Hand-over after the visit to an online gadget brand

They want a small desk cube that people talk to. It sends speech over 2.4 GHz Wi-Fi to a server, speaks the answer and shows a face or text on a colour screen. Buyers are students and office workers. It arrives by parcel, and many returns get checked and resold.

What they need:
- 30,000 a year.
- No larger than 50 x 50 mm from the front and 40 mm deep, with everything that sticks out. At most 60 g.
- A square picture of at least 25 mm a side.
- Talk, louder and softer must each work by one finger, with a click that can be felt, and without a hand holding the cube.
- Three hours of use away from a socket.
- USB Type-C for power, rated 5 V and 4 W. Their customers' plugs have bodies up to 12.35 x 6.5 mm, which must go fully home.
- It must stand a 50 N thumb on any key, 50 N on the middle of the back, and 20 N when the plug goes in.
- Indoor use at 10 to 30 °C, also while charging. No dust on the picture, and no water rating needed.
- Speech must be clear both ways at 1 m, and the Wi-Fi must hold one room away from the router.
- In its carton it must survive a 1 m drop.
- A returned unit must open and close again with hand tools, unmarked, with every electrical unit replaceable.

Our side: we mould small plastic cases and assemble them by hand. The final bench has no soldering, so anything wired must arrive ready to connect. Our moulds can have slides, but no collapsing cores.

# The design

**1. What the brief comes down to**

The hard loads are 50 N on a key, 50 N on the back and 20 N along the plug. A small switch won't carry 50 N and a battery pouch must carry nothing, so both need a stop or a bridge beside them. Three hours at an estimated 150 mA is 450 mAh, which leads to a 500 mAh cell. Cell, speaker, screen and radio then have to share a 40 mm depth.

**2. Keys on top, pressing into the desk**

Keys on the front would suit the screen. But a 50 g cube on a smooth desk slides at about 0.2 N (0.05 kg x 9.8 x 0.4), and a switch with a clear click needs 1.6 N. On top, the finger presses the cube onto the desk.

**3. One upright board, then cell, then speaker**

A board on the floor would need a second board under the keys and a cable between them. An upright board behind the screen carries side-push switches at its upper edge, right under the keys, and the screen's tail folds round its lower edge.

The depth adds up as follows:
- front wall, pane, foam, screen and board: 6.7 mm
- parts and plugs behind the board: 6.8 mm
- tray: 1.7 mm
- film and cell: 8.25 mm
- free space behind the cell: 2.05 mm
- speaker and its gasket: 6.7 mm
- back wall: 1.8 mm

That makes 34 mm. The front is 43 mm square, which holds the 31.5 x 33.7 mm screen module with a screw at each corner.

The cell could lie with its 30 mm side across, but it would then reach 15 mm from the middle. The antenna begins 13.2 mm from the middle, over a notch in the board. Upright, the cell reaches 12.5 mm and none of it lies behind the antenna.

**4. A sleeve open at both ends**

A box with a closed back saves one seam, but its tray would have to be a separate piece. I choose a bezel, a shell and a rear cover. Two mould cores meet at the back of the shell's tray, so the tray is moulded in without collapsing cores. Slides form the side openings.

All three are ABS with walls of about 2 mm. At 30,000 a year moulds are justified, and ABS takes thread-forming screws. The bezel and cover have lips 1 mm high that enter rebates in the shell.

Snaps would save screws, but prising them open marks a returned case. Eight 2 x 12 mm screws on a 34 mm square do both ends. Each has about 5 mm of thread in its boss.

**5. Clamping the board, floating the screen**

The front screws clamp the board's four ears between the bosses of bezel and shell. The front seam stays 0.15 mm open, so the clamping force goes through the board and not the rim.

The screen lies between ribs with 0.1 mm of play a side. A 0.5 mm foam frame in front and a 0.8 mm one behind hold its rim. They share 0.95 mm of room, which squeezes them by 27% and gives about 6 N (237 mm² x 25 kPa). Dust would settle on a bare screen, so a clear 0.5 mm polycarbonate pane closes the window. The screw heads leave little room for a seat in front, so the pane is stuck behind the wall, between the same ribs as the screen, and the front frame seals the screen to it. Each screw passes about 0.25 mm from a corner of the module, so the bezel's 2.1 mm bores have jaws that keep the two apart.

**6. A key that spares its switch**

Each 4 mm cap slides in a 4.3 mm opening, and a 5.4 mm flange keeps it in. A rubber cushion of about 16 N/mm sits between cap and plunger. At 1.6 N it gives 0.1 mm, and the plunger moves 0.25 mm, so the switch has closed by 0.35 mm. At 0.6 mm the flange lands on the board's upper edge. The cushion is then squeezed by 0.35 mm, and the switch carries 0.35 x 16 = 5.6 N.

At 50 N the other 44 N goes into the board's edge. With the flange flat on it the contact is about 5.5 mm², so it sees 8 MPa, which ABS bears, as it yields at about 40 MPa. A rigid cap would either load the switch fully or need its stop set within hundredths of a millimetre.

**7. Sound out, sound in, air through**

The side wall has three 2.2 mm vents, only 11 mm² in all. The 20 x 30 mm speaker therefore plays through fifteen 1.6 mm holes in the back, 30 mm² in all. It is a closed-box type, so the leaky case doesn't matter to its bass.

A microphone on the main board would sit behind the screen and need a duct to the outside. On its own small board against the right wall it has a 0.6 mm pinhole directly before it. A finger on the rear cover presses this board onto a 1 mm foam ring and squeezes the ring to 0.7 mm. Closing the case makes the seal.

**8. Protecting the cell**

The tray shields the cell from the board, except for its lowest 5.5 mm, where the leads pass and an insulating film covers it. Two shoulders beside the cell carry the speaker's back. If all 50 N went through them, their tips would see under 3 MPa (50 N over 21 mm²). The pouch keeps its 2 mm to swell.

**9. Power and leads**

The USB socket sits on the board behind a notch in the left wall. A recess of 13 x 7 mm with 0.5 mm corners takes the plug's body, and the socket's mouth stands 0.1 mm proud of its floor, so the plug goes fully home. Four soldered legs carry the 20 N at about 17 MPa (1.2 mm² of steel).

Cell, speaker and microphone have keyed plugs on leads 50 to 60 mm long. They are connected while the front unit lies open before the shell, and the slack then loops below the cell.

**Making the pieces**
- Shell: moulded ABS, with 0.6° of draft inside. The outside has none, since slides form it. A hairline crosses the top.
- Bezel, rear cover, key caps: moulded ABS in moulds without slides, so every rib and lip points along the opening direction.
- Boards: FR4, 1.2 mm for the main one and 0.8 mm for the microphone's, with all parts on one face.
- Pane, foams, tapes, film, meshes, cushions: die-cut, so each is a flat outline of one thickness.
- Bought: screen, cell with protection and thermistor, speaker, microphone, radio module, switches, sockets, plugs, screws. The radio module and the boards' small electronic parts are not drawn.

**Assembly and service**
1. Stick the pane into the bezel, then lay in foam, screen, second foam and main board. Fold the tail into its socket.
2. Stick the vent mesh and the microphone board to the shell's wall.
3. Stick film and cell onto the tray and pass the leads, the speaker's too, forward below it.
4. Fit the rear cover with its speaker and drive four screws.
5. Lay the shell on its top, over a block with a recess that leaves the keys free, and insert the caps from inside.
6. Plug in microphone, speaker and, last, the cell. Close the front and drive four screws.

Undoing the front screws reaches every plug. The rear screws free the cover with the speaker on it, and give access to the cell and the microphone board.

**Check against the brief**
The model that follows still lacks one change called for below, the stretch-release strips under the cell, and this holds up its release.
- Size: met, 43 x 44.9 mm over the keys at their upper stop, 34 mm deep.
- Mass: met on estimate, 50 g (case 20, cell 11, boards 6, speaker 5, screen 4, pane 1, small pieces 3).
- Picture: met, 27.7 mm a side (39.1 mm diagonal / √2).
- Keys: three, worked by one finger toward the desk, met. How the 1.6 N click feels through the cushion is to be tested.
- Three hours: to be tested. 500 / 150 = 3.3 h when new, so a cell that has lost a tenth of its capacity just reaches three.
- 5 V, 4 W: to be measured. That is the steady draw; short peaks may reach 1.3 A, or 6.5 W. Whether the buyer's supplies bear these is still to be asked; if not, the peaks must be limited on the board.
- Plug body: met with at least 0.25 mm a side, even if its corners are sharp. The recess's 0.5 mm corners fill 0.5 x 0.41 = 0.2 mm of the diagonal, where such a body leaves 0.35 mm. Corners of 2 mm would fill 0.8 mm and touch it.
- 50 N on a key: to be tested. The stop lies about 2 mm ahead of the cap's axis, so the cap cocks. With all tolerances against it, I estimate 20 N on the switch.
- 50 N on the back: to be tested, because the speaker's box is in the load path.
- 20 N on the plug: met, 17 MPa in the legs, and 8 MPa on the board even if one screw takes it all (20 N over 2.4 mm²). Steel and FR4 both bear over 100 MPa. The cube is light and has no feet, so the user must hold it.
- Heat: to be tested, with only 2 K to spare on estimate. At the full charging current an estimated 1.2 W over 0.008 m² at 10 W/m²K is 15 K above the room. In a 30 °C room that makes 45 °C, the usual limit for charging such a cell, so the thermistor might pause charging. The charger, a linear one, therefore halves its current from 270 to 135 mA when the cell reaches 40 °C. That saves (5 - 3.7) V x 0.135 A = 0.18 W and leaves 1.02 W, which makes 13 K and 43 °C. Charging then takes about twice as long. The sum takes the cell to be no warmer than the case, so the test must measure the cell itself.
- Dust on the picture: to be tested. The pane reaches at least 0.95 mm past the window's edge (33.7 / 2 - 1.4 - 29 / 2), so dust from outside settles on the pane's face, where it can be wiped off. Dust behind the pane can't be wiped off, so whether the foam keeps dust inside the case away from the screen's face is to be tested. A finger can bend the thin pane onto the screen, and whether that leaves marks is to be tested too.
- Speech at 1 m: to be tested. Microphone and speaker share the rear space, so echo is the risk.
- Wi-Fi: to be tested. The case can't give the antenna the 15 mm of free space that its maker advises.
- Carton drop: to be tested.
- Opening and closing: met with a screwdriver, but replacing the cell safely is missed. The cell, the speaker and the microphone board are stuck down, and the screen carries its rear foam, so replacing any of them needs new adhesive pieces. Whether the cell peels off undamaged is to be tested. A bent or pierced pouch can catch fire, so stretch-release strips must hold it instead of plain adhesive. Their way out has to be worked out, as the shoulders stand beside the cell and the leads loop below it; whether they can be drawn out past the shell's floor or wall has to be tested too.
- Yearly volume: suits moulds and die-cutting. Cost isn't worked out.

design.py (build123d, millimetres) builds the pieces and their assembly, and ends with product, the parts list, where each made piece names the folder of its shop programs. Its other words: bodies: what moves as one, the first standing still; joins: how the copies of a body hold; joints: a tree, each at 0 in the pose drawn; flexible: thin and springy; stops: copies that meet at the end of a range; followers: pushed along until they touch; cables: drawn only; order: each copy with the way it comes from, and how far; show: about six seconds of the product at work; yearly: how many are made in a year; spec: the ratings, loads, sizes and flows of such a product. Part 1 of 2:

FILE: design.py
"""Cube AI voice companion: a moulded three-piece case round a 1.54 inch screen, a radio board, a cell and a speaker.

Case pieces are drawn as seen from the front: X to the right, Y up from the case's axis, Z toward the viewer.
Depths count back from the front face. The main board and its parts are drawn as seen from behind.
"""
import math

from build123d import *


# ---- Case
SIDE = 43.0
DEPTH = 34.0
CORNER_R = 4.0
EDGE_R = 0.5
BEZEL_DEPTH = 4.5
COVER_THICK = 1.8
SEAM_WIDE = 0.15  # a gap at the front, so that the screws always clamp the board; a chamfer at the back
WALL = 2.0
DRAFT = 0.6  # degrees, inside; slides form the shell's outside without draft
FACE_DRAFT = 1.0  # degrees, on the rims of bezel and cover and in the window
LIP_THICK, LIP_HIGH, LIP_PLAY, LEAD_IN = 0.9, 1.0, 0.15, 0.3
RIB, ROOT_R = 1.2, 0.6
HAIRLINE_DEPTH, HAIRLINE_WIDE = 20.0, 0.2  # the fine line across the top
MID = SIDE / 2
INNER = MID - WALL
INNER_R = CORNER_R - WALL
SHELL_FRONT = BEZEL_DEPTH + SEAM_WIDE
REAR_SEAM = DEPTH - COVER_THICK
REBATE, REBATE_DEEP = LIP_THICK + LIP_PLAY, LIP_HIGH + LIP_PLAY
SLOPE = math.tan(math.radians(DRAFT))

# ---- Window and display (1.54 inch IPS module, 240 x 240)
WINDOW, WINDOW_R, WINDOW_UP, WINDOW_EDGE_R = 29.0, 2.0, 1.4, 0.3
PANE_THICK = 0.5  # behind the wall, in the display's pocket
GASKET_WINDOW, GASKET_WINDOW_R = 28.2, 1.5  # the black border round the active area
DISPLAY_W, DISPLAY_H, DISPLAY_THICK = 31.5, 33.7, 2.05
DISPLAY_RIM, GLASS_THICK, GLASS_LEDGE = 0.7, 1.1, 2.5
DISPLAY_PLAY, DISPLAY_LEAD_IN = 0.1, 0.5
DISPLAY_GASKET_THICK, DISPLAY_PAD_THICK = 0.5, 0.8
FOAM_LEFT = 0.7  # what is left of a foam's thickness when it is fitted
TAIL_WIDE, TAIL_ROOT_WIDE, TAIL_THICK, TAIL_R, TAIL_LOW = 6.5, 16.0, 0.14, 1.2, -19.0  # 12 ways at 0.5 mm
DISPLAY_FRONT = WALL + PANE_THICK + DISPLAY_GASKET_THICK * FOAM_LEFT

# ---- Screws: 2 x 12, thread-forming, with a 90 degree countersunk head and a cross recess
SCREW_PITCH = 34.0
SCREW_D, SCREW_LONG, SCREW_LEAD = 2.0, 12.0, 0.6
HEAD_D, HEAD_RIM, HEAD_SUNK = 4.0, 0.3, 0.1
CROSS_LONG, CROSS_WIDE, CROSS_DEEP = 2.5, 0.6, 1.2
SEAT_D, SEAT_EDGE_R = 4.4, 0.15
CLEAR_D, PILOT_D, BOSS_R = 2.2, 1.7, 2.2
GUIDE_D, GUIDE_MOUTH, GUIDE_MOUTH_UP = 2.1, 1.3, 16.8  # the bezel's bores, open toward the display by less than a screw's width
SCREW_OFF = SCREW_PITCH / 2
BOSS_IN = SCREW_OFF - BOSS_R

# ---- Main board: clamped at its four ears between the bosses of bezel and shell
BOARD_W, BOARD_LOW, BOARD_THICK, BOARD_R, NOTCH_R = 38.4, -18.4, 1.2, 1.7, 1.0
MODULE_LONG, MODULE_WIDE, MODULE_UP, ANTENNA_LONG, ANTENNA_PLAY = 25.5, 18.0, 3.8, 6.0, 0.5  # ESP32-S3-WROOM-1
POST_PITCH, POST_D, PEG_PITCH, PEG_D, PEG_HOLE = 25.0, 2.0, 34.8, 1.4, 1.6
BOARD_FRONT = BEZEL_DEPTH + LIP_HIGH
BOARD_BACK = BOARD_FRONT + BOARD_THICK
REAR_PILOT = DEPTH - BOARD_BACK  # the rear screws grip as much thread as the front ones

# ---- Keys
KEY_PITCH, KEY, KEY_R, KEY_EDGE_R, KEY_PROUD = 8.8, 4.0, 0.6, 0.4, 1.6
KEY_PLAY, KEY_FLANGE, KEY_FLANGE_THICK, KEY_FREE = 0.15, 5.4, 0.9, 0.25
KEY_WALL = 2.05  # the top wall, with its draft, over the flange
# A rubber cushion of 16 N/mm lies between cap and plunger. The switch has closed after 0.35 mm; after KEY_STROKE the flange
# lands on the board's edge, and the switch bears 6 N however hard the key is pressed (20 N with the cap cocked and all tolerances against it).
KEY_STROKE, CUSHION_D, CUSHION_THICK, CUSHION_SEAT_D, CUSHION_SUNK = 0.6, 2.2, 1.5, 2.6, 1.0
KEY_X = (-KEY_PITCH, 0.0, KEY_PITCH)
# Side-push tactile switch, Alps SKRT: 1.6 N
SWITCH_W, SWITCH_BACK, SWITCH_FRONT, SWITCH_HIGH = 4.5, 1.35, 1.2, 3.3
SWITCH_PEG_PITCH, SWITCH_PEG_HOLE = 4.25, 0.9
PLUNGER_W, PLUNGER_H, PLUNGER_TIP, KEY_TRAVEL = 2.0, 1.2, 2.05, 0.25
KEY_DEPTH = BOARD_BACK + SWITCH_HIGH / 2
KEY_SEAT = MID - KEY_WALL - KEY_FREE - KEY_FLANGE_THICK  # underside of the cap's flange
CUSHION_UP = KEY_SEAT + CUSHION_SUNK - CUSHION_THICK
SWITCH_UP = CUSHION_UP - PLUNGER_TIP
BOARD_TOP = KEY_SEAT - KEY_STROKE

# ---- Holes in the right wall
VENT_D, VENT_PITCH, VENT_DEPTH, VENT_UP = 2.2, 4.0, 17.0, -12.8
PINHOLE_DEPTH, PINHOLE_UP = 21.0, 12.5
PINHOLE_D = 0.6
MESH_THICK, TAPE_THICK = 0.1, 0.15
VENT_MESH_LONG, VENT_MESH_WIDE, VENT_MESH_UP = 14.0, 5.2, -12.0  # off centre, to clear the boss below
VENT_WINDOW_LONG, VENT_WINDOW_WIDE = 10.6, 2.4

# ---- USB Type-C receptacle in the left wall
USB_W, USB_H, USB_LONG = 8.94, 3.26, 7.3
USB_MOUTH_W, USB_MOUTH_H, USB_MOUTH_DEEP = 8.34, 2.56, 6.2
USB_TONGUE = (6.69, 4.45, 0.7)
USB_LEG_PITCH, USB_LEGS, USB_SLOT = 8.64, ((3.13, 1.7), (-1.05, 1.2)), 0.6  # legs: place, length of the slot
USB_PEG_PITCH, USB_PEG_AT, USB_PEG_HOLE = 5.78, 2.6, 0.65
USB_OUT, USB_UP = 17.0, 2.0
PORT_W, PORT_H, PORT_TAB_THICK = 9.4, 3.7, 1.0
PLUG_ROOM_W, PLUG_ROOM_H, PLUG_ROOM_R = 13.0, 7.0, 0.5  # takes a plug body of 12.35 x 6.5, even with sharp corners
PLUG_ROOM_DEEP = WALL - REBATE  # its floor lies behind the socket's mouth, so that the plug goes fully home
USB_DEPTH = BOARD_BACK + USB_H / 2

# ---- Sockets on the main board
TAIL_SOCKET_UP, TAIL_SOCKET_W, TAIL_SOCKET_HIGH = -13.7, 11.4, 2.0
TAIL_SOCKET_BACK, TAIL_SOCKET_MOUTH, TAIL_SLOT_HIGH, TAIL_GRIP, TAIL_END_THICK = 0.65, 3.75, 0.85, 3.0, 0.3
# pitch, housing beyond the outer pins, across, high, middle of the housing, plug's height above it
PICOBLADE = dict(pitch=1.25, ends=1.5, across=3.7, high=4.7, middle=-0.75, proud=1.0)
JST_SH = dict(pitch=1.0, ends=1.5, across=2.9, high=4.25, middle=0.45, proud=2.0)
SOCKET_WALL, SOCKET_FLOOR, PLUG_TIGHT = 0.55, 1.4, 0.04
# series, ways, place and turn on the board
LEADS = {
    "Cell": (PICOBLADE, 3, (15.9, -8.9), -90),
    "Speaker": (PICOBLADE, 2, (8.8, -13.2), 90),
    "Microphone": (JST_SH, 5, (-9.8, -13.2), 90),
}
MIC_SIGNALS = ("GND", "MIC_SCK", "+3V3", "MIC_SD", "MIC_WS")
POWER_WIRE_D, MIC_WIRE_D = 0.8, 0.5  # 28 and 32 AWG
# Each lead is 50 to 60 mm long, enough to be plugged in front of the shell. Its slack lies in a loop of its own below the cell:
# height, left and right ends, front and back
CELL_LOOP = dict(up=-18.5, left=-12.0, right=10.2, front=16.5, back=26.8)
MIC_LOOP = dict(up=-16.4, left=0.0, right=13.0, front=16.5, back=24.5)
SPEAKER_LOOP = dict(up=-14.0, left=-8.5, right=5.0, front=17.5, back=23.0)

# ---- Tray across the shell, and the cell on it
TRAY_FRONT, TRAY_THICK, TRAY_LOW, TRAY_TONGUE_W = 13.5, 1.7, -5.5, 10.0
CELL_W, CELL_H, CELL_THICK, CELL_UP, CELL_PLAY = 25.0, 30.0, 8.0, 4.0, 0.2  # upright, so that none of it lies behind the antenna
CELL_RIB_HIGH, SHOULDER_LONG, SHOULDER_STAY = 3.0, 10.0, 2.3
CELL_GUARD_LONG, CELL_GUARD_THICK, CELL_GUARD_WIDE = 2.0, 6.0, 24.0  # the protection circuit, taped to the end of the 28 mm pouch
FILM_THICK = 0.25
TRAY_BACK = TRAY_FRONT + TRAY_THICK
CELL_FRONT = TRAY_BACK + FILM_THICK
CELL_LOW = CELL_UP - CELL_H / 2

# ---- Speaker and rear cover
SPEAKER_W, SPEAKER_H, SPEAKER_THICK, SPEAKER_R, SPEAKER_PLAY = 30.0, 20.0, 6.0, 2.0, 0.15
CONE_W, CONE_H, MESH_LAP = 24.0, 14.0, 1.2
SPEAKER_GASKET_THICK, SPEAKER_RIB_HIGH, SPEAKER_RIB_GAP = 1.0, 3.5, (17.0, 12.0)
SPEAKER_LEAD_X = 6.0
GRILLE_D, GRILLE_PITCH, GRILLE_COLUMNS, GRILLE_ROWS = 1.6, 4.5, 5, 3  # 30 mm2, 10% of the diaphragm
FIN_IN, FIN_STRAIGHT, FIN_HIGH, FIN_RAMP = 17.5, 1.7, 3.5, 1.1
SPEAKER_FRONT = REAR_SEAM - SPEAKER_GASKET_THICK * FOAM_LEFT
SPEAKER_BACK = SPEAKER_FRONT - SPEAKER_THICK  # 2 mm behind the cell, which swells by 0.8

# ---- Microphone board, flat on the right wall behind the pinhole
MIC_BOARD_LONG, MIC_BOARD_HIGH, MIC_BOARD_THICK, MIC_BOARD_UP, MIC_BOARD_FRONT = 12.5, 10.0, 0.8, 9.5, 17.5
MIC_SIZE, MIC_PORT_D, MIC_PORT_OFF = (2.65, 3.5, 0.98), 0.5, 0.71  # ICS-43434, port underneath
MIC_WIRE_PITCH, MIC_WIRE_HOLE, MIC_WIRE_DEPTH, MIC_WIRE_UP, MIC_GROOVE_WIDE = 1.5, 0.6, 25.5, 6.5, 2.0
NEST_IN, NEST_PLAY = 18.0, 0.1
SEAL_D, SEAL_BORE, SEAL_THICK, SEAL_PLAY = 4.0, 1.5, 1.0, 0.15
FINGER_UP, FINGER_IN, FINGER_RAMP, FINGER_RAMP_LONG = 8.4, 15.3, 1.4, 2.8  # over 1 mm from the microphone and from its wires
CHANNEL_DEEP = TAPE_THICK + MESH_THICK + SEAL_THICK * FOAM_LEFT

ON_FLOOR = (Align.CENTER, Align.CENTER, Align.MIN)
HANGING = (Align.CENTER, Align.CENTER, Align.MAX)
CORNERS = ((1, 1), (-1, 1), (-1, -1), (1, -1))


def level(depth):
    """The plane that lies so far behind the front face."""
    return Plane.XY.offset(-depth)


def drafted(section, amount, angle=DRAFT):
    """A level sketch extruded along Z, its walls leaning in by the angle as they leave it."""
    prisms = []
    for face in section.sketch.faces():
        base = Plane(face.center(), z_dir=(0, 0, math.copysign(1, amount)))
        with BuildPart() as prism:
            extrude(face, abs(amount), dir=base.z_dir)
            draft(prism.faces().filter_by(Axis.Z, reverse=True), base, angle)
        prisms.append(prism.part)
    return prisms


def outline(grow=0.0):
    """The inside of the case's wall, grown outward."""
    with BuildSketch(mode=Mode.PRIVATE) as section:
        RectangleRounded(2 * (INNER + grow), 2 * (INNER + grow), INNER_R + grow)
    return section.sketch


def corner_blocks(play=0.0):
    """The four screw bosses, each filling its corner."""
    size = 2 * WALL + 2 * BOSS_R
    with BuildSketch(mode=Mode.PRIVATE) as blocks:
        with GridLocations(2 * BOSS_IN + size, 2 * BOSS_IN + size, 2, 2):
            RectangleRounded(size + 2 * play, size + 2 * play, BOSS_R + play)
    return blocks.sketch


def screw_seats(bore):
    """What the four screws' heads and shanks take out of a wall whose outer face is Z = 0."""
    rim = HEAD_SUNK + HEAD_RIM - (SEAT_D - HEAD_D) / 2
    with BuildPart(mode=Mode.PRIVATE) as seats:
        with GridLocations(SCREW_PITCH, SCREW_PITCH, 2, 2):
            Cylinder(SEAT_D / 2, rim, align=HANGING)
            Cylinder(bore / 2, BOARD_BACK, align=HANGING)
            with Locations((0, 0, -rim)):
                Cone(bore / 2, SEAT_D / 2, (SEAT_D - bore) / 2, align=HANGING)
    return seats.part


def wall_at(depth):
    """The inside of the shell's side wall behind the tray."""
    return INNER - (REAR_SEAM - depth) * SLOPE


def make_bezel():
    pocket_w, pocket_h = DISPLAY_W + 2 * DISPLAY_PLAY, DISPLAY_H + 2 * DISPLAY_PLAY
    with BuildPart() as bezel:
        with BuildSketch(level(BEZEL_DEPTH), mode=Mode.PRIVATE) as section:
            add(outline(WALL))
        add(drafted(section, BEZEL_DEPTH, FACE_DRAFT))
        fillet(bezel.edges().group_by(Axis.Z)[-1], EDGE_R)
        # Lip that enters the shell's rebate, and the hollow inside it
        with BuildSketch(level(BOARD_FRONT)):
            add(outline(LIP_THICK))
        extrude(amount=LIP_HIGH)
        chamfer(bezel.edges().group_by(Axis.Z)[0], LEAD_IN)
        with BuildSketch(level(BOARD_FRONT), mode=Mode.PRIVATE) as section:
            add(outline())
        add(drafted(section, BOARD_FRONT - WALL), mode=Mode.SUBTRACT)
        fillet(bezel.faces().sort_by_distance((0, 0, -WALL))[0].edges(), ROOT_R)
        # Bosses that clamp the board, and ribs that locate the display; the ends of the top three guide the keys' flanges
        with BuildSketch(level(WALL), mode=Mode.PRIVATE) as section:
            with Locations(*[(x, INNER) for x in KEY_X], (-POST_PITCH / 2, -INNER), (POST_PITCH / 2, -INNER)):
                Rectangle(RIB, MID)
            with GridLocations(1, POST_PITCH, 1, 2):
                Rectangle(SIDE, RIB)
            Rectangle(pocket_w, pocket_h, mode=Mode.SUBTRACT)
            add(outline(REBATE / 2), mode=Mode.INTERSECT)
        add(drafted(section, WALL - BOARD_FRONT))
        with BuildSketch(level(BOARD_FRONT), mode=Mode.PRIVATE) as section:  # lead-in for the display
            Rectangle(pocket_w + 2 * DISPLAY_LEAD_IN, pocket_h + 2 * DISPLAY_LEAD_IN)
        add(drafted(section, 2 * DISPLAY_LEAD_IN, 30), mode=Mode.SUBTRACT)
        with BuildSketch(level(WALL), mode=Mode.PRIVATE) as section:
            add(corner_blocks())
            add(outline(REBATE / 2), mode=Mode.INTERSECT)
        add(drafted(section, WALL - BOARD_FRONT))
        # Each boss has a jaw beside the display's corner, which keeps the module and the screw apart
        with BuildSketch(level(WALL), mode=Mode.PRIVATE) as section:
            Rectangle(pocket_w, pocket_h)
            with GridLocations(1, 2 * GUIDE_MOUTH_UP, 1, 2):
                Rectangle(SCREW_PITCH, GUIDE_MOUTH)
            add(corner_blocks(LEAD_IN), mode=Mode.INTERSECT)
        add(drafted(section, WALL - BOARD_FRONT, -DRAFT), mode=Mode.SUBTRACT)
        with BuildSketch(level(DISPLAY_FRONT + DISPLAY_THICK - PANE_THICK), mode=Mode.PRIVATE) as section:  # the jaws end short of the ribs' lead-in
            Rectangle(SCREW_PITCH, 2 * GUIDE_MOUTH_UP)
            add(corner_blocks(LEAD_IN), mode=Mode.INTERSECT)
        add(drafted(section, -WALL, -DRAFT), mode=Mode.SUBTRACT)
        # Two pegs that locate the board
        with Locations((-PEG_PITCH / 2, -POST_PITCH / 2), (PEG_PITCH / 2, -POST_PITCH / 2)):
            with Locations((0, 0, -WALL)):
                Cone(POST_D / 2 - (BOARD_FRONT - WALL) * SLOPE, POST_D / 2, BOARD_FRONT - WALL, align=HANGING)
            with Locations((0, 0, -BOARD_FRONT)):
                Cylinder(PEG_D / 2, BOARD_THICK, align=HANGING)
        chamfer(bezel.edges().group_by(Axis.Z)[0], LEAD_IN)
        # Tab that closes the USB notch
        with BuildSketch(level(BEZEL_DEPTH), mode=Mode.PRIVATE) as section:
            with Locations((PLUG_ROOM_DEEP - MID, USB_UP)):
                Rectangle(PORT_TAB_THICK, PORT_W - 2 * LIP_PLAY, align=(Align.MIN, Align.CENTER))
        add(drafted(section, BEZEL_DEPTH - USB_DEPTH + PORT_H / 2))
        # Window
        with BuildSketch(level(WALL), mode=Mode.PRIVATE) as section:
            with Locations((0, WINDOW_UP)):
                RectangleRounded(WINDOW, WINDOW, WINDOW_R)
        add(drafted(section, WALL, -FACE_DRAFT), mode=Mode.SUBTRACT)
        fillet(bezel.faces().sort_by(Axis.Z)[-1].inner_wires()[0].edges(), WINDOW_EDGE_R)
        # Screw seats, with their mouths rounded
        add(screw_seats(GUIDE_D), mode=Mode.SUBTRACT)
        fillet([wire.edge() for wire in bezel.faces().sort_by(Axis.Z)[-1].inner_wires() if len(wire.edges()) == 1], SEAT_EDGE_R)
    return bezel.part


def front_room():
    """The shell's hollow from the front seam to the back of the tray, with the bezel's rebate."""
    with BuildPart(mode=Mode.PRIVATE) as room:
        with BuildSketch(level(SHELL_FRONT), mode=Mode.PRIVATE) as section:
            add(outline())
        add(drafted(section, SHELL_FRONT - TRAY_BACK))
        with BuildSketch(level(SHELL_FRONT)):
            add(outline(REBATE))
        extrude(amount=SEAM_WIDE - REBATE_DEEP)
        with BuildSketch(level(BEZEL_DEPTH + REBATE_DEEP), mode=Mode.PRIVATE) as section:  # lead-in for the board
            add(outline(LEAD_IN))
        add(drafted(section, -2 * LEAD_IN, 45))
    return room.part


def rear_room():
    """The shell's hollow from the rear seam to the tray, with the cover's rebate, a channel for the microphone's seal
    and a groove for the solder joints of its lead."""
    channel = REAR_SEAM - PINHOLE_DEPTH
    with BuildPart(mode=Mode.PRIVATE) as room:
        with BuildSketch(level(REAR_SEAM), mode=Mode.PRIVATE) as section:
            add(outline())
        add(drafted(section, REAR_SEAM - TRAY_BACK))
        with BuildSketch(level(REAR_SEAM), mode=Mode.PRIVATE) as section:
            for up, wide in ((PINHOLE_UP, SEAL_D + 2 * SEAL_PLAY), (MIC_WIRE_UP, MIC_GROOVE_WIDE)):
                with Locations((INNER + CHANNEL_DEEP, up)):
                    Rectangle(WALL, wide + 2 * channel * SLOPE, align=(Align.MAX, Align.CENTER))
        add(drafted(section, channel + SEAL_D / 2 + SEAL_PLAY))
        with BuildSketch(level(REAR_SEAM)):
            add(outline(REBATE))
        extrude(amount=REBATE_DEEP)
    return room.part


def make_shell():
    right, left, top = Plane.YZ.offset(MID), Plane.YZ.offset(-MID), Plane.XZ.offset(-MID)
    shoulder_in = CELL_W / 2 + CELL_PLAY
    with BuildPart() as shell:
        with BuildSketch(level(REAR_SEAM)):
            add(outline(WALL))
        extrude(amount=REAR_SEAM - SHELL_FRONT)
        chamfer(shell.edges().group_by(Axis.Z)[0], SEAM_WIDE)
        add(front_room(), mode=Mode.SUBTRACT)
        add(rear_room(), mode=Mode.SUBTRACT)
        # Screw bosses: the board lies on their front ends, the cover on their rear ends
        with BuildSketch(level(TRAY_BACK), mode=Mode.PRIVATE) as section:
            add(corner_blocks((TRAY_BACK - BOARD_BACK) * SLOPE))
            add(outline(REBATE / 2), mode=Mode.INTERSECT)
        add(drafted(section, TRAY_BACK - BOARD_BACK))
        add(drafted(section, TRAY_BACK - REAR_SEAM + REBATE_DEEP))
        # Tray that carries the cell and shields it from the board's heat, open below for the leads
        with BuildSketch(level(TRAY_BACK)):
            add(outline(REBATE))
            with Locations((0, TRAY_LOW)):
                Rectangle(SIDE, SIDE, align=(Align.CENTER, Align.MAX), mode=Mode.SUBTRACT)
            with Locations((0, CELL_LOW - CELL_PLAY - RIB)):
                Rectangle(TRAY_TONGUE_W, MID, align=(Align.CENTER, Align.MIN))
        extrude(amount=TRAY_THICK)
        with BuildSketch(level(TRAY_BACK), mode=Mode.PRIVATE) as section:
            with Locations((0, CELL_LOW - CELL_PLAY - RIB / 2)):
                Rectangle(TRAY_TONGUE_W, RIB)
        add(drafted(section, -CELL_RIB_HIGH))
        # Two shoulders flank the cell and carry the speaker's back, so that nothing presses on the pouch
        with BuildSketch(level(TRAY_BACK), mode=Mode.PRIVATE) as section:
            with PolarLocations(shoulder_in, 2):
                Rectangle(RIB, SHOULDER_LONG, align=(Align.MIN, Align.CENTER))
                Rectangle(SHOULDER_STAY, RIB, align=(Align.MIN, Align.CENTER))
        add(drafted(section, TRAY_BACK - SPEAKER_BACK))
        # Nest for the microphone board: a ledge below it and a stop in front
        for up, back in ((MIC_BOARD_UP - MIC_BOARD_HIGH / 2 - RIB / 2, MIC_BOARD_FRONT + MIC_BOARD_LONG), (FINGER_UP, MIC_BOARD_FRONT - NEST_PLAY)):
            with BuildSketch(level(TRAY_BACK), mode=Mode.PRIVATE) as section:
                with Locations((NEST_IN, up)):
                    Rectangle(WALL, RIB, align=(Align.MIN, Align.CENTER))
            add(drafted(section, TRAY_BACK - back))
        # Pilot holes with their lead-ins, from both ends to the tray
        for mouth, deep in ((level(BOARD_BACK), TRAY_BACK - BOARD_BACK), (level(REAR_PILOT).rotated((180, 0, 0)), REAR_PILOT - TRAY_BACK)):
            with Locations(mouth):
                with GridLocations(SCREW_PITCH, SCREW_PITCH, 2, 2):
                    Cone(CLEAR_D / 2, CLEAR_D / 2 + BOARD_BACK * SLOPE, BOARD_BACK, align=ON_FLOOR, mode=Mode.SUBTRACT)
                    Cone(PILOT_D / 2 - deep * SLOPE, PILOT_D / 2, deep, align=HANGING, mode=Mode.SUBTRACT)
                    Cone(CLEAR_D / 2 - 2 * LEAD_IN, CLEAR_D / 2, 2 * LEAD_IN, align=HANGING, mode=Mode.SUBTRACT)
        # Key openings and the hairline in the top
        with BuildSketch(top):
            with Locations(*[(x, -KEY_DEPTH) for x in KEY_X]):
                RectangleRounded(KEY + 2 * KEY_PLAY, KEY + 2 * KEY_PLAY, KEY_R + KEY_PLAY)
        extrude(amount=WALL + LEAD_IN, mode=Mode.SUBTRACT)
        with BuildSketch(right):
            with Locations((MID, -HAIRLINE_DEPTH)):
                RegularPolygon(HAIRLINE_WIDE / 2, 4)
        extrude(amount=-SIDE, mode=Mode.SUBTRACT)
        # Three vents and the microphone's pinhole in the right wall
        with BuildSketch(right):
            with Locations((VENT_UP, -VENT_DEPTH)):
                with GridLocations(1, VENT_PITCH, 1, 3):
                    Circle(VENT_D / 2)
            with Locations((PINHOLE_UP, -PINHOLE_DEPTH)):
                Circle(PINHOLE_D / 2)
        extrude(amount=-WALL - LEAD_IN, mode=Mode.SUBTRACT)
        # USB notch, open toward the bezel, in a recess for the plug's body
        with BuildSketch(left):
            with Locations((USB_UP, -USB_DEPTH - PORT_H / 2)):
                RectangleRounded(PORT_W, 2 * PORT_H, USB_H / 2, align=(Align.CENTER, Align.MIN))
        extrude(amount=WALL + LEAD_IN, mode=Mode.SUBTRACT)
        with BuildSketch(left):
            with Locations((USB_UP, -USB_DEPTH - PLUG_ROOM_H / 2)):
                RectangleRounded(PLUG_ROOM_W, 2 * PLUG_ROOM_H, PLUG_ROOM_R, align=(Align.CENTER, Align.MIN))
        extrude(amount=PLUG_ROOM_DEEP, mode=Mode.SUBTRACT)
    return shell.part


def ramped_rib(inside, outside, straight, high, ramp):
    """A rib on the rear cover, along X; above its straight part the outer edge slopes in by ramp."""
    with BuildPart(mode=Mode.PRIVATE) as rib:
        with BuildSketch(mode=Mode.PRIVATE) as section:
            with Locations((inside, 0)):
                Rectangle(outside - inside, RIB, align=(Align.MIN, Align.CENTER))
        add(drafted(section, high))
        chamfer(rib.edges().group_by(Axis.Z)[-1].sort_by(Axis.X)[-1], ramp, high - straight, reference=rib.faces().sort_by(Axis.Z)[-1])
    return rib.part


def make_rear_cover():
    """Z = 0 is its inner face, on the rear seam."""
    seat_w, seat_h = SPEAKER_W + 2 * SPEAKER_PLAY, SPEAKER_H + 2 * SPEAKER_PLAY
    finger = REAR_SEAM - PINHOLE_DEPTH
    with BuildPart() as cover:
        with BuildSketch(mode=Mode.PRIVATE) as section:
            add(outline(WALL))
        add(drafted(section, -COVER_THICK, FACE_DRAFT))
        fillet(cover.edges().group_by(Axis.Z)[0], EDGE_R)
        # Lip, and in its corners four pads that are screwed to the shell's bosses
        with BuildSketch():
            add(outline(LIP_THICK))
        extrude(amount=LIP_HIGH)
        chamfer(cover.edges().group_by(Axis.Z)[-1], LEAD_IN)
        with BuildSketch():
            add(outline())
            add(corner_blocks(), mode=Mode.SUBTRACT)
            with PolarLocations(INNER, 4):  # ties to the fins
                Rectangle(RIB, WALL, mode=Mode.SUBTRACT)
        extrude(amount=LIP_HIGH, mode=Mode.SUBTRACT)
        with GridLocations(SCREW_PITCH, SCREW_PITCH, 2, 2):
            Cylinder(SEAT_D / 2 - LIP_PLAY, REBATE_DEEP, align=ON_FLOOR)
        with Locations(Location((0, 0, -COVER_THICK), (180, 0, 0))):
            add(screw_seats(CLEAR_D), mode=Mode.SUBTRACT)
        # Corner ribs round the speaker, and its grille
        with BuildSketch(mode=Mode.PRIVATE) as section:
            RectangleRounded(seat_w + 2 * RIB, seat_h + 2 * RIB, SPEAKER_R + RIB)
            RectangleRounded(seat_w, seat_h, SPEAKER_R, mode=Mode.SUBTRACT)
            Rectangle(SPEAKER_RIB_GAP[0], SIDE, mode=Mode.SUBTRACT)
            Rectangle(SIDE, SPEAKER_RIB_GAP[1], mode=Mode.SUBTRACT)
        add(drafted(section, SPEAKER_RIB_HIGH))
        with GridLocations(GRILLE_PITCH, GRILLE_PITCH, GRILLE_COLUMNS, GRILLE_ROWS):
            Hole(GRILLE_D / 2, COVER_THICK)
        # Four fins lead the cover in from 1.2 mm aside
        fin = ramped_rib(FIN_IN, INNER - LIP_PLAY, FIN_STRAIGHT, FIN_HIGH, FIN_RAMP)
        with PolarLocations(0, 4):
            add(fin)
        # A finger slides on the microphone board's inner face and presses it square onto its seal
        blade = ramped_rib(FINGER_IN, INNER - MIC_BOARD_THICK, finger, finger + FINGER_RAMP_LONG, FINGER_RAMP)
        with Locations((0, FINGER_UP)):
            add(blade)
    return cover.part


def make_key_cap():
    """Upright; Z = 0 is the underside of its flange."""
    with BuildPart() as cap:
        with BuildSketch(Plane.XY.offset(KEY_FLANGE_THICK), mode=Mode.PRIVATE) as section:
            RectangleRounded(KEY, KEY, KEY_R)
        add(drafted(section, KEY_FREE + KEY_WALL + KEY_PROUD))
        fillet(cap.edges().group_by(Axis.Z)[-1], KEY_EDGE_R)
        with BuildSketch():  # flange, and the cushion's seat
            RectangleRounded(KEY_FLANGE, KEY_FLANGE, KEY_R)
        extrude(amount=KEY_FLANGE_THICK)
        Cylinder(CUSHION_SEAT_D / 2, CUSHION_SUNK, align=ON_FLOOR, mode=Mode.SUBTRACT)
    return cap.part


def make_screw():
    """Z = 0 is the top of its head."""
    r, cone = SCREW_D / 2, (HEAD_D - SCREW_D) / 2
    with BuildPart() as screw:
        with BuildSketch(Plane.XZ) as half:
            Polygon((0, 0), (0, -SCREW_LONG), (r - LEAD_IN, -SCREW_LONG), (r, SCREW_LEAD - SCREW_LONG), (r, -HEAD_RIM - cone),
                    (HEAD_D / 2, -HEAD_RIM), (HEAD_D / 2, 0), align=None)
            fillet(half.vertices().group_by(Axis.Y)[-1].sort_by(Axis.X)[-1], HEAD_RIM / 2)
        revolve(axis=Axis.Z)
        for plane in (Plane.XZ, Plane.YZ):
            with BuildSketch(plane):
                Polygon((-CROSS_LONG / 2, 0), (-CROSS_WIDE / 2, -CROSS_DEEP), (CROSS_WIDE / 2, -CROSS_DEEP), (CROSS_LONG / 2, 0), align=None)
            extrude(amount=CROSS_WIDE / 2, both=True, mode=Mode.SUBTRACT)
        Cone(CROSS_WIDE / 3, CROSS_LONG / 3.5, CROSS_DEEP, align=HANGING, mode=Mode.SUBTRACT)
    return screw.part


# ---- Display: one bought unit. Z = 0 is its front face.
def make_display_backlight():
    with BuildPart() as frame:
        Box(DISPLAY_W, DISPLAY_H, DISPLAY_THICK, align=HANGING)
        Box(DISPLAY_W - 2 * DISPLAY_RIM, DISPLAY_H - 2 * DISPLAY_RIM, GLASS_THICK, align=HANGING, mode=Mode.SUBTRACT)
        with Locations((0, -DISPLAY_H / 2)):
            Box(TAIL_ROOT_WIDE + RIB, 4 * DISPLAY_RIM, GLASS_THICK, align=HANGING, mode=Mode.SUBTRACT)
    return frame.part


def make_display_glass():
    with BuildPart() as glass:
        Box(DISPLAY_W - 2 * DISPLAY_RIM, DISPLAY_H - 2 * DISPLAY_RIM, GLASS_THICK, align=HANGING)
        with Locations((0, DISPLAY_RIM - DISPLAY_H / 2)):  # ledge for the driver and the tail
            Box(DISPLAY_W, 2 * GLASS_LEDGE, GLASS_THICK / 2, align=HANGING, mode=Mode.SUBTRACT)
    return glass.part


def make_display_tail():
    """Folded round the board's lower edge into its socket."""
    start = DISPLAY_RIM - DISPLAY_H / 2 + GLASS_LEDGE / 2
    front = TAIL_THICK / 2 - GLASS_THICK / 2
    back = DISPLAY_FRONT - BOARD_BACK - TAIL_SLOT_HIGH
    end = TAIL_SOCKET_UP - TAIL_SOCKET_MOUTH + TAIL_GRIP
    with BuildPart() as tail:
        with BuildSketch(Plane.YZ):
            for grow, mode in ((TAIL_THICK / 2, Mode.ADD), (-TAIL_THICK / 2, Mode.SUBTRACT)):
                with Locations((TAIL_LOW - grow, (front + back) / 2)):
                    RectangleRounded(MID, front - back + 2 * grow, TAIL_R + grow, align=(Align.MIN, Align.CENTER), mode=mode)
            with Locations((end, back)):
                Rectangle(SIDE, SIDE, align=(Align.MIN, Align.CENTER), mode=Mode.SUBTRACT)
                Rectangle(TAIL_GRIP, TAIL_END_THICK, align=(Align.MAX, Align.CENTER))  # stiffener
            with Locations((start, front)):
                Rectangle(SIDE, GLASS_THICK, align=(Align.MIN, Align.CENTER), mode=Mode.SUBTRACT)
        extrude(amount=TAIL_ROOT_WIDE / 2, both=True)
        with BuildSketch(Plane.XZ):
            Polygon((-TAIL_ROOT_WIDE / 2, 0), (-TAIL_ROOT_WIDE / 2, front - TAIL_R), (-TAIL_WIDE / 2, back + TAIL_R), (-TAIL_WIDE / 2, back - 1),
                    (TAIL_WIDE / 2, back - 1), (TAIL_WIDE / 2, back + TAIL_R), (TAIL_ROOT_WIDE / 2, front - TAIL_R), (TAIL_ROOT_WIDE / 2, 0), align=None)
        extrude(amount=MID, mode=Mode.INTERSECT)
    return tail.part


# ---- Sheet pieces, the soft ones drawn at their free thickness
def rim_frame(thick):
    with BuildPart() as frame:
        with BuildSketch():
            RectangleRounded(DISPLAY_W, DISPLAY_H, EDGE_R)
            with Locations((0, WINDOW_UP)):
                RectangleRounded(GASKET_WINDOW, GASKET_WINDOW, GASKET_WINDOW_R, mode=Mode.SUBTRACT)
        extrude(amount=thick)
    return frame.part


def sheet_piece(width, height, radius, thick):
    with BuildPart() as piece:
        with BuildSketch():
            RectangleRounded(width, height, radius)
        extrude(amount=thick)
    return piece.part


def round_piece(outside, thick, bore=0.0):
    with BuildPart() as piece:
        with BuildSketch():
            Circle(outside / 2)
            if bore:
                Circle(bore / 2, mode=Mode.SUBTRACT)
        extrude(amount=thick)
    return piece.part


def make_pane():
    return sheet_piece(DISPLAY_W, DISPLAY_H, EDGE_R, PANE_THICK)


def make_display_gasket():
    return rim_frame(DISPLAY_GASKET_THICK)


def make_display_pad():
    return rim_frame(DISPLAY_PAD_THICK)


def make_key_cushion():
    return round_piece(CUSHION_D, CUSHION_THICK)


def make_insulating_sheet():
    return sheet_piece(CELL_W, CELL_H, INNER_R, FILM_THICK)


def make_speaker_mesh():
    """Smaller than the gasket, whose adhesive holds it and, beyond it, sticks to the cover."""
    return sheet_piece(CONE_W + 2 * MESH_LAP, CONE_H + 2 * MESH_LAP, 2 * SPEAKER_R + MESH_LAP, MESH_THICK)


def make_vent_mesh():
    return sheet_piece(VENT_MESH_LONG, VENT_MESH_WIDE, EDGE_R, MESH_THICK)


def make_vent_tape():
    with BuildPart() as tape:
        with BuildSketch():
            RectangleRounded(VENT_MESH_LONG, VENT_MESH_WIDE, EDGE_R)
            with Locations((0, VENT_UP - VENT_MESH_UP)):
                RectangleRounded(VENT_WINDOW_LONG, VENT_WINDOW_WIDE, 2 * EDGE_R, mode=Mode.SUBTRACT)
        extrude(amount=TAPE_THICK)
    return tape.part


def make_microphone_mesh():
    return round_piece(SEAL_D, MESH_THICK)


def make_microphone_tape():
    return round_piece(SEAL_D, TAPE_THICK, SEAL_BORE)


def make_speaker_gasket():
    with BuildPart() as gasket:
        with BuildSketch():
            RectangleRounded(SPEAKER_W, SPEAKER_H, SPEAKER_R)
            RectangleRounded(CONE_W, CONE_H, 2 * SPEAKER_R, mode=Mode.SUBTRACT)
        extrude(amount=SPEAKER_GASKET_THICK)
    return gasket.part


def make_microphone_seal():
    return round_piece(SEAL_D, SEAL_THICK, SEAL_BORE)


# ---- Boards
BOARD_HOLES = {CLEAR_D: [(a * SCREW_OFF, b * SCREW_OFF) for a, b in CORNERS], PEG_HOLE: [(a * PEG_PITCH / 2, -POST_PITCH / 2) for a in (-1, 1)]}


def make_main_board():
    with BuildPart() as board:
        with BuildSketch():
            RectangleRounded(BOARD_W, BOARD_W, BOARD_R)
            with Locations((0, BOARD_TOP + MID / 2), (0, BOARD_LOW - MID / 2)):  # between the ears: the keys' stop, and the way for the tail
                RectangleRounded(2 * BOSS_IN, MID, NOTCH_R, mode=Mode.SUBTRACT)
            with Locations((-BOARD_W / 2, MODULE_UP)):  # the antenna stands free of the laminate
                RectangleRounded(2 * ANTENNA_LONG, MODULE_WIDE + 2 * ANTENNA_PLAY, NOTCH_R, mode=Mode.SUBTRACT)
            for d, places in BOARD_HOLES.items():
                with Locations(*places):
                    Circle(d / 2, mode=Mode.SUBTRACT)
            with Locations(*[(x, SWITCH_UP) for x in KEY_X]):
                with GridLocations(SWITCH_PEG_PITCH, 1, 2, 1):
                    Circle(SWITCH_PEG_HOLE / 2, mode=Mode.SUBTRACT)
            with Locations((USB_OUT - USB_PEG_AT, USB_UP)):
                with GridLocations(1, USB_PEG_PITCH, 1, 2):
                    Circle(USB_PEG_HOLE / 2, mode=Mode.SUBTRACT)
            for back, long in USB_LEGS:
                with Locations((USB_OUT - back, USB_UP)):
                    with GridLocations(1, USB_LEG_PITCH, 1, 2):
                        SlotOverall(long, USB_SLOT, mode=Mode.SUBTRACT)
        extrude(amount=BOARD_THICK)
    return board.part


MIC_WIRE_HOLES = [(PINHOLE_DEPTH - MIC_WIRE_DEPTH + k * MIC_WIRE_PITCH, MIC_WIRE_UP - PINHOLE_UP) for k in range(-2, 3)]
MIC_BOARD_MIDDLE = (PINHOLE_DEPTH - MIC_BOARD_FRONT - MIC_BOARD_LONG / 2, MIC_BOARD_UP - PINHOLE_UP)


def make_microphone_board():
    """Its origin is the sound port; X points to the front of the cube."""
    with BuildPart() as board:
        with BuildSketch():
            with Locations(MIC_BOARD_MIDDLE):
                Rectangle(MIC_BOARD_LONG, MIC_BOARD_HIGH)
            Circle(MIC_PORT_D / 2, mode=Mode.SUBTRACT)
            with Locations(*MIC_WIRE_HOLES):
                Circle(MIC_WIRE_HOLE / 2, mode=Mode.SUBTRACT)
        extrude(amount=MIC_BOARD_THICK)
    return board.part


# ---- Bought parts on the main board, each about its footprint's origin
def make_switch_body():
    with BuildPart() as body:
        with Locations((0, (SWITCH_BACK - SWITCH_FRONT) / 2)):
            Box(SWITCH_W, SWITCH_BACK + SWITCH_FRONT, SWITCH_HIGH, align=ON_FLOOR)
        with GridLocations(SWITCH_PEG_PITCH, 1, 2, 1):
            Cylinder(SWITCH_PEG_HOLE / 2 - 0.05, 1.2)
        with Locations((0, -SWITCH_FRONT, SWITCH_HIGH / 2)):
            Box(PLUNGER_W + 0.1, SWITCH_FRONT + KEY_TRAVEL, PLUNGER_H + 0.1, align=(Align.CENTER, Align.MIN, Align.CENTER), mode=Mode.SUBTRACT)
        with Locations((0, -0.5, SWITCH_HIGH / 2)):
            Box(PLUNGER_W + 1.1, 0.5 + KEY_TRAVEL, PLUNGER_H + 0.1, align=(Align.CENTER, Align.MIN, Align.CENTER), mode=Mode.SUBTRACT)
    return body.part


def make_switch_plunger():
    with BuildPart() as plunger:
        with Locations((0, 0, SWITCH_HIGH / 2)):
            Box(PLUNGER_W, PLUNGER_TIP, PLUNGER_H, align=(Align.CENTER, Align.MAX, Align.CENTER))
            Box(PLUNGER_W + 1.0, 0.5, PLUNGER_H, align=(Align.CENTER, Align.MAX, Align.CENTER))
    return plunger.part


def make_usb_socket():
    mouth = Plane.XZ.offset(USB_LONG / 2)
    with BuildPart() as socket:
        with BuildSketch(mouth):
            with Locations((0, USB_H / 2)):
                RectangleRounded(USB_W, USB_H, 1.3)
        extrude(amount=-USB_LONG)
        with BuildSketch(mouth):
            with Locations((0, USB_H / 2)):
                SlotOverall(USB_MOUTH_W, USB_MOUTH_H)
        extrude(amount=-USB_MOUTH_DEEP, mode=Mode.SUBTRACT)
        with Locations((0, USB_MOUTH_DEEP - USB_LONG / 2, USB_H / 2)):
            Box(*USB_TONGUE, align=(Align.CENTER, Align.MAX, Align.CENTER))
        for back, long in USB_LEGS:
            with Locations((0, back, 0.3)):
                with GridLocations(USB_LEG_PITCH, 1, 2, 1):
                    Box(0.28, long - 0.4, 2.4)
        with Locations((0, USB_PEG_AT)):
            with GridLocations(USB_PEG_PITCH, 1, 2, 1):
                Cylinder(USB_PEG_HOLE / 2 - 0.05, 0.6, align=HANGING)
    return socket.part


def make_tail_socket():
    with BuildPart() as socket:
        with Locations((0, (TAIL_SOCKET_BACK - TAIL_SOCKET_MOUTH) / 2)):
            Box(TAIL_SOCKET_W, TAIL_SOCKET_BACK + TAIL_SOCKET_MOUTH, TAIL_SOCKET_HIGH, align=ON_FLOOR)
        with Locations((0, -TAIL_SOCKET_MOUTH, TAIL_SLOT_HIGH)):
            Box(TAIL_WIDE, TAIL_GRIP, TAIL_END_THICK, align=(Align.CENTER, Align.MIN, Align.CENTER), mode=Mode.SUBTRACT)
        with Locations((0, TAIL_SOCKET_BACK)):
            with GridLocations(0.5, 1, 12, 1):  # solder tails
                Box(0.2, 1.1, 0.15, align=(Align.CENTER, Align.MIN, Align.MIN))
    return socket.part


def plug_section(series, ways, tight=0.0):
    """A plug's shank, with the two ribs that key it."""
    wide = (ways - 1) * series["pitch"] + 2 * (series["ends"] - SOCKET_WALL) + tight
    across = series["across"] - 2 * SOCKET_WALL + tight
    with BuildSketch(mode=Mode.PRIVATE) as section:
        with Locations((0, series["middle"])):
            Rectangle(wide, across)
        with Locations((0, series["middle"] + across / 2)):
            with GridLocations(wide - 0.5, 1, 2, 1):
                Rectangle(0.5, SOCKET_WALL)
    return section.sketch


def make_lead_socket(series, ways):
    wide = (ways - 1) * series["pitch"] + 2 * series["ends"]
    with BuildPart() as socket:
        with Locations((0, series["middle"])):
            Box(wide, series["across"], series["high"], align=ON_FLOOR)
            Box(wide + 1.6, series["across"] / 2, 1.0, align=ON_FLOOR)  # solder tabs
        with BuildSketch(Plane.XY.offset(SOCKET_FLOOR)):
            add(plug_section(series, ways))
        extrude(amount=series["high"], mode=Mode.SUBTRACT)
    return socket.part


def make_lead_plug(series, ways):
    with BuildPart() as plug:
        with BuildSketch(Plane.XY.offset(SOCKET_FLOOR)):
            add(plug_section(series, ways, PLUG_TIGHT))
        extrude(amount=series["high"] - SOCKET_FLOOR)
        with Locations((0, series["middle"], series["high"])):
            Box((ways - 1) * series["pitch"] + 2 * series["ends"], series["across"] - SOCKET_WALL, series["proud"], align=ON_FLOOR)
    return plug.part


# ---- Microphone, cell and speaker: bought
def make_microphone():
    """Its origin is its sound port."""
    with BuildPart() as microphone:
        with Locations((0, -MIC_PORT_OFF)):
            Box(*MIC_SIZE, align=ON_FLOOR)
        fillet(microphone.edges().filter_by(Axis.Z), LEAD_IN)
        Cylinder(MIC_PORT_D / 3, MIC_SIZE[2] / 2, align=ON_FLOOR, mode=Mode.SUBTRACT)
    return microphone.part


def make_cell():
    """A pouch with its protection circuit under the tape at its lower end. Z = 0 is its front."""
    with BuildPart() as cell:
        with Locations((0, CELL_GUARD_LONG / 2)):
            Box(CELL_W, CELL_H - CELL_GUARD_LONG, CELL_THICK, align=HANGING)
        fillet(cell.edges().filter_by(Axis.Y), 1.5)
        chamfer(cell.faces().filter_by(Axis.Y).edges(), 0.4)
        with Locations((0, -CELL_H / 2, -CELL_THICK / 2)):
            Box(CELL_GUARD_WIDE, CELL_GUARD_LONG, CELL_GUARD_THICK, align=(Align.CENTER, Align.MIN, Align.CENTER))
    return cell.part


def make_speaker():
    """A closed box with a racetrack diaphragm. Z = 0 is its face."""
    with BuildPart() as speaker:
        with BuildSketch():
            RectangleRounded(SPEAKER_W, SPEAKER_H, SPEAKER_R)
        extrude(amount=SPEAKER_THICK)
        with BuildSketch():
            SlotOverall(CONE_W, CONE_H)
        extrude(amount=1.0, mode=Mode.SUBTRACT)
        with BuildSketch(Plane.XY.offset(1.0)):
            SlotOverall(CONE_W - 5, CONE_H - 5)
        extrude(amount=-0.6, taper=60)
    return speaker.part


# ---- Places in the product
def in_case(x=0.0, up=0.0, depth=0.0):
    """Z toward the viewer."""
    return Location((x, depth, MID + up), (90, 0, 0))


def on_right_wall(up, depth, off=0.0):
    """On the wall's drafted inner face, or so far off it. Z toward the inside, X toward the viewer."""
    return Location(Plane((wall_at(depth), depth, MID + up), x_dir=(-SLOPE, -1, 0), z_dir=(-1, SLOPE, 0))) * Pos(0, 0, off)


BOARD_PLACE = Location(Plane((0, BOARD_FRONT, MID), x_dir=(-1, 0, 0), z_dir=(0, 1, 0)))
MIC_BOARD_PLACE = on_right_wall(PINHOLE_UP, PINHOLE_DEPTH)


def on_board(at, turn):
    return BOARD_PLACE * Location((*at, BOARD_THICK), (0, 0, turn))


def plug_pins(lead):
    """Where the wires leave a plug, from the highest to the lowest, as x, up and depth."""
    series, ways, at, turn = LEADS[lead]
    pins = [on_board(at, turn) * Pos((k - (ways - 1) / 2) * series["pitch"], series["middle"], series["high"] + series["proud"]) for k in range(ways)]
    return sorted(((pin.position.X, pin.position.Z - MID, pin.position.Y) for pin in pins), key=lambda p: -p[1])


def wire(d, colour, *corners):
    """A wire through corners (x, up, depth), each rounded to three diameters."""
    points = [Vector(x, depth, MID + up) for x, up, depth in corners]
    ways = [(b - a).normalized() for a, b in zip(points, points[1:])]
    through = [(points[0], ways[0])]
    for corner, before, after in zip(points[1:], ways, ways[1:]):
        tangent = 3 * d * math.tan(math.radians(before.get_angle(after)) / 2)
        through += [(corner - before * tangent, before), (corner + after * tangent, after)]
    through.append((points[-1], ways[-1]))
    return {"d": d, "finish": f"{colour} plastic", "through": [["case", *([round(c, 2) for c in v] for v in point)] for point in through]}


LEFT, RIGHT, FORWARD, BACKWARD, DOWN = (-1, 0, 0), (1, 0, 0), (0, -1, 0), (0, 1, 0), (0, 0, -1)


def microphone_wires():
    """Down the right wall, 15 mm and more behind the antenna, then out and back above the cell's lead to the plug."""
    up, left, right, front, back = MIC_LOOP.values()
    bend, pitch = 3.5 * MIC_WIRE_D, 1.2 * MIC_WIRE_D
    for k, ((px, py, pz), colour) in enumerate(zip(plug_pins("Microphone"), ("yellow", "white", "red", "green", "black")), -2):
        depth = MIC_WIRE_DEPTH + k * MIC_WIRE_PITCH
        face = wall_at(depth) - MIC_BOARD_THICK
        out, turn, home = back + k * pitch, left - k * pitch, front - k * pitch
        yield wire(MIC_WIRE_D, colour, (face, MIC_WIRE_UP, depth), (face - bend, MIC_WIRE_UP, depth), (face - bend, CELL_LOW, depth), (right, up, out),
                   (turn, up, out), (turn, up, home), (TRAY_TONGUE_W / 2, up, home), (px, py, pz + bend), (px, py, pz))


def cell_wires():
    """Down out of the protection circuit, round on the floor, and up past the cell's left side to the plug."""
    up, left, right, front, back = CELL_LOOP.values()
    depth = CELL_FRONT + CELL_THICK / 2
    for k, (plug, colour) in enumerate(zip(plug_pins("Cell"), ("red", "yellow", "black")), -1):
        out = k * PICOBLADE["pitch"]
        yield wire(POWER_WIRE_D, colour, (right + out, CELL_LOW, depth), (right + out, up, depth), (right + out, up, back + out), (left - out, up, back + out),
                   (*plug[:2], front - out), plug)


def speaker_wires():
    """Down from the speaker's edge, and to and fro under the cell to the plug."""
    up, left, right, front, back = SPEAKER_LOOP.values()
    depth = SPEAKER_FRONT - SPEAKER_THICK / 2
    for k, (plug, colour) in enumerate(zip(plug_pins("Speaker"), ("red", "black"))):
        x, low = SPEAKER_LEAD_X + k * PICOBLADE["pitch"], up - (k - 0.5) * PICOBLADE["pitch"]
        yield wire(POWER_WIRE_D, colour, (x, -SPEAKER_H / 2, depth), (x, low, depth), (left, low, depth), (left, low, back), (right, low, back),
                   (right, low, front), (TRAY_TONGUE_W / -2, low, front), (*plug[:2], front), plug)

if __name__ == "__main__":
    key_cap, key_cushion, screw = make_key_cap(), make_key_cushion(), make_screw()
    switch_body, switch_plunger = make_switch_body(), make_switch_plunger()
    sockets = {name: on_board(at, turn) * make_lead_socket(series, ways) for name, (series, ways, at, turn) in LEADS.items()}
    plugs = {name: on_board(at, turn) * make_lead_plug(series, ways) for name, (series, ways, at, turn) in LEADS.items()}
    display = in_case(depth=DISPLAY_FRONT)
    screw_ends = (in_case(depth=HEAD_SUNK), in_case(depth=DEPTH - HEAD_SUNK) * Rot(0, 180, 0))  # the rear four
    assembly = Compound(children=[
        in_case() * make_shell(),  # Shell-1
        in_case() * make_bezel(),  # Bezel-1
        in_case(depth=REAR_SEAM) * make_rear_cover(),  # Rear cover-1
        *[Location((x, KEY_DEPTH, MID + KEY_SEAT)) * key_cap for x in KEY_X],  # Key cap
        *[Location((x, KEY_DEPTH, MID + CUSHION_UP)) * key_cushion for x in KEY_X],  # Key cushion
        *[end * Pos(a * SCREW_OFF, b * SCREW_OFF) * screw for end in screw_ends for a, b in CORNERS],  # Screw
        in_case(depth=WALL + PANE_THICK) * make_pane(),  # Pane-1
        in_case(depth=WALL + PANE_THICK + DISPLAY_GASKET_THICK) * make_display_gasket(),  # Display gasket-1
        display * make_display_glass(),  # Display glass-1
        display * make_display_backlight(),  # Display backlight-1
        display * make_display_tail(),  # Display tail-1
        in_case(depth=BOARD_FRONT) * make_display_pad(),  # Display pad-1
        BOARD_PLACE * make_main_board(),  # Main board-1
        *[on_board((-x, SWITCH_UP), 180) * switch_body for x in KEY_X],  # Switch body
        *[on_board((-x, SWITCH_UP), 180) * switch_plunger for x in KEY_X],  # Switch plunger
        on_board((USB_OUT, USB_UP), 90) * make_usb_socket(),  # USB socket-1
        on_board((0, TAIL_SOCKET_UP), 0) * make_tail_socket(),  # Display socket-1
        sockets["Cell"],  # Cell socket-1
        sockets["Speaker"],  # Speaker socket-1
        sockets["Microphone"],  # Microphone socket-1
        plugs["Cell"],  # Cell plug-1
        plugs["Speaker"],  # Speaker plug-1
        plugs["Microphone"],  # Microphone plug-1
        on_right_wall(VENT_MESH_UP, VENT_DEPTH) * make_vent_tape(),  # Vent tape-1
        on_right_wall(VENT_MESH_UP, VENT_DEPTH, TAPE_THICK) * make_vent_mesh(),  # Vent mesh-1
        on_right_wall(PINHOLE_UP, PINHOLE_DEPTH, -CHANNEL_DEEP) * make_microphone_tape(),  # Microphone tape-1
        on_right_wall(PINHOLE_UP, PINHOLE_DEPTH, TAPE_THICK - CHANNEL_DEEP) * make_microphone_mesh(),  # Microphone mesh-1
        on_right_wall(PINHOLE_UP, PINHOLE_DEPTH, TAPE_THICK + MESH_THICK - CHANNEL_DEEP) * make_microphone_seal(),  # Microphone seal-1
        MIC_BOARD_PLACE * make_microphone_board(),  # Microphone board-1
        MIC_BOARD_PLACE * Pos(0, 0, MIC_BOARD_THICK) * make_microphone(),  # Microphone-1
        in_case(0, CELL_UP, CELL_FRONT) * make_insulating_sheet(),  # Insulating sheet-1
        in_case(0, CELL_UP, CELL_FRONT) * make_cell(),  # Cell-1
        in_case(depth=SPEAKER_FRONT) * make_speaker(),  # Speaker-1
        in_case(depth=REAR_SEAM) * make_speaker_gasket(),  # Speaker gasket-1
        in_case(depth=REAR_SEAM) * make_speaker_mesh(),  # Speaker mesh-1
    ])

KEYS = ("volume down", "talk", "volume up")
WHITE = "#f2f2f4 plastic"
DISPLAY_UNIT = "IPS LCD module 1.54 inch 240 x 240, ST7789, 3.3 V 0.2 W, with backlight and 12-way tail"
SWITCH_UNIT = "side-push tactile switch Alps SKRTLAE010, 1.6 N, 12 V 50 mA"

product = {
    "name": "Cube AI voice companion with screen",
    "yearly": 30000,
    "pieces": {
        "Shell": {"folder": "shell", "material": "ABS", "finish": WHITE},
        "Bezel": {"folder": "bezel", "material": "ABS", "finish": WHITE},
        "Rear cover": {"folder": "rear_cover", "material": "ABS", "finish": WHITE},
        "Key cap": {"folder": "key_cap", "material": "ABS", "finish": WHITE},
        "Main board": {"folder": "main_board", "material": "FR4", "finish": "green plastic"},
        "Microphone board": {"folder": "microphone_board", "material": "FR4", "finish": "green plastic"},
        "Microphone seal": {"folder": "microphone_seal", "material": "foam", "finish": "black foam"},
        "Pane": {"folder": "pane", "material": "PC", "finish": "clear plastic"},
        "Display gasket": {"folder": "display_gasket", "material": "foam", "finish": "black foam"},
        "Display pad": {"folder": "display_pad", "material": "foam", "finish": "black foam"},
        "Key cushion": {"folder": "key_cushion", "material": "rubber EPDM", "finish": "black rubber"},
        "Speaker gasket": {"folder": "speaker_gasket", "material": "foam", "finish": "black foam"},
        "Insulating sheet": {"folder": "insulating_sheet", "material": "PET", "finish": "#d8d2b8 plastic", "flexible": True},
        "Vent tape": {"folder": "vent_tape", "material": "PET", "finish": "black plastic", "flexible": True},
        "Microphone tape": {"folder": "microphone_tape", "material": "PET", "finish": "black plastic", "flexible": True},
        "Speaker mesh": {"folder": "speaker_mesh", "material": "fabric", "finish": "#8a8d92 fabric"},
        "Vent mesh": {"folder": "vent_mesh", "material": "fabric", "finish": "#8a8d92 fabric"},
        "Microphone mesh": {"folder": "microphone_mesh", "material": "fabric", "finish": "#8a8d92 fabric"},
        "Screw": {"bought": "countersunk cross-recess thread-forming screw for plastics 2 x 12", "material": "steel", "finish": "nickel steel", "grams": 0.26,
                  "threads": [{"male": True, "d": SCREW_D, "pitch": -SCREW_LEAD, "from": [0, 0, -HEAD_RIM - (HEAD_D - SCREW_D) / 2], "to": [0, 0, -SCREW_LONG]}]},
        "Display glass": {"bought": DISPLAY_UNIT, "material": "glass", "finish": "#b4dcec plastic", "grams": 2.5},
        "Display backlight": {"bought": DISPLAY_UNIT, "material": "PC", "finish": "black plastic", "grams": 1.4},
        "Display tail": {"bought": DISPLAY_UNIT, "material": "polyimide", "finish": "#c8821e plastic", "grams": 0.05, "flexible": True},
        "Switch body": {"bought": SWITCH_UNIT, "finish": "steel", "grams": 0.08},
        "Switch plunger": {"bought": SWITCH_UNIT, "finish": "black plastic", "grams": 0.01},
        "USB socket": {"bought": "USB Type-C receptacle, 16 pins, 5 V 3 A, HRO TYPE-C-31-M-12", "finish": "stainless steel", "grams": 0.6},
        "Display socket": {"bought": "FPC connector, 12 ways, 0.5 mm, TE 1-1734839-2", "finish": "#e8e0c8 plastic", "grams": 0.15},
        "Cell socket": {"bought": "PicoBlade header 53398-0371, 3 ways, 1.25 mm, 1 A", "finish": "#e8e0c8 plastic", "grams": 0.15},
        "Speaker socket": {"bought": "PicoBlade header 53398-0271, 2 ways, 1.25 mm, 1 A", "finish": "#e8e0c8 plastic", "grams": 0.12},
        "Microphone socket": {"bought": "JST SH header BM05B-SRSS-TB, 5 ways, 1 mm, 1 A", "finish": "#e8e0c8 plastic", "grams": 0.12},
        "Cell plug": {"bought": "PicoBlade plug 51021-0300, 3 ways, keyed", "finish": "white plastic", "grams": 0.06},
        "Speaker plug": {"bought": "PicoBlade plug 51021-0200, 2 ways, keyed", "finish": "white plastic", "grams": 0.05},
        "Microphone plug": {"bought": "JST SH plug SHR-05V-S, 5 ways, keyed", "finish": "white plastic", "grams": 0.05},
        "Microphone": {"bought": "MEMS microphone ICS-43434, I2S, 3.3 V 0.5 mA", "finish": "nickel", "grams": 0.03},
        "Cell": {"bought": "lithium-polymer pouch cell 802528, 3.7 V 500 mAh, with protection circuit and 10k NTC thermistor", "finish": "aluminium", "grams": 11},
        "Speaker": {"bought": "cavity speaker 2030, 8 ohm 2 W", "finish": "black plastic", "grams": 5},
    },
    "bodies": {
        "case": ["Shell-1"],
        **{f"{key} key": [f"Key cap-{n}", f"Key cushion-{n}"] for n, key in enumerate(KEYS, 1)},
        **{f"{key} switch": [f"Switch plunger-{n}"] for n, key in enumerate(KEYS, 1)},
    },
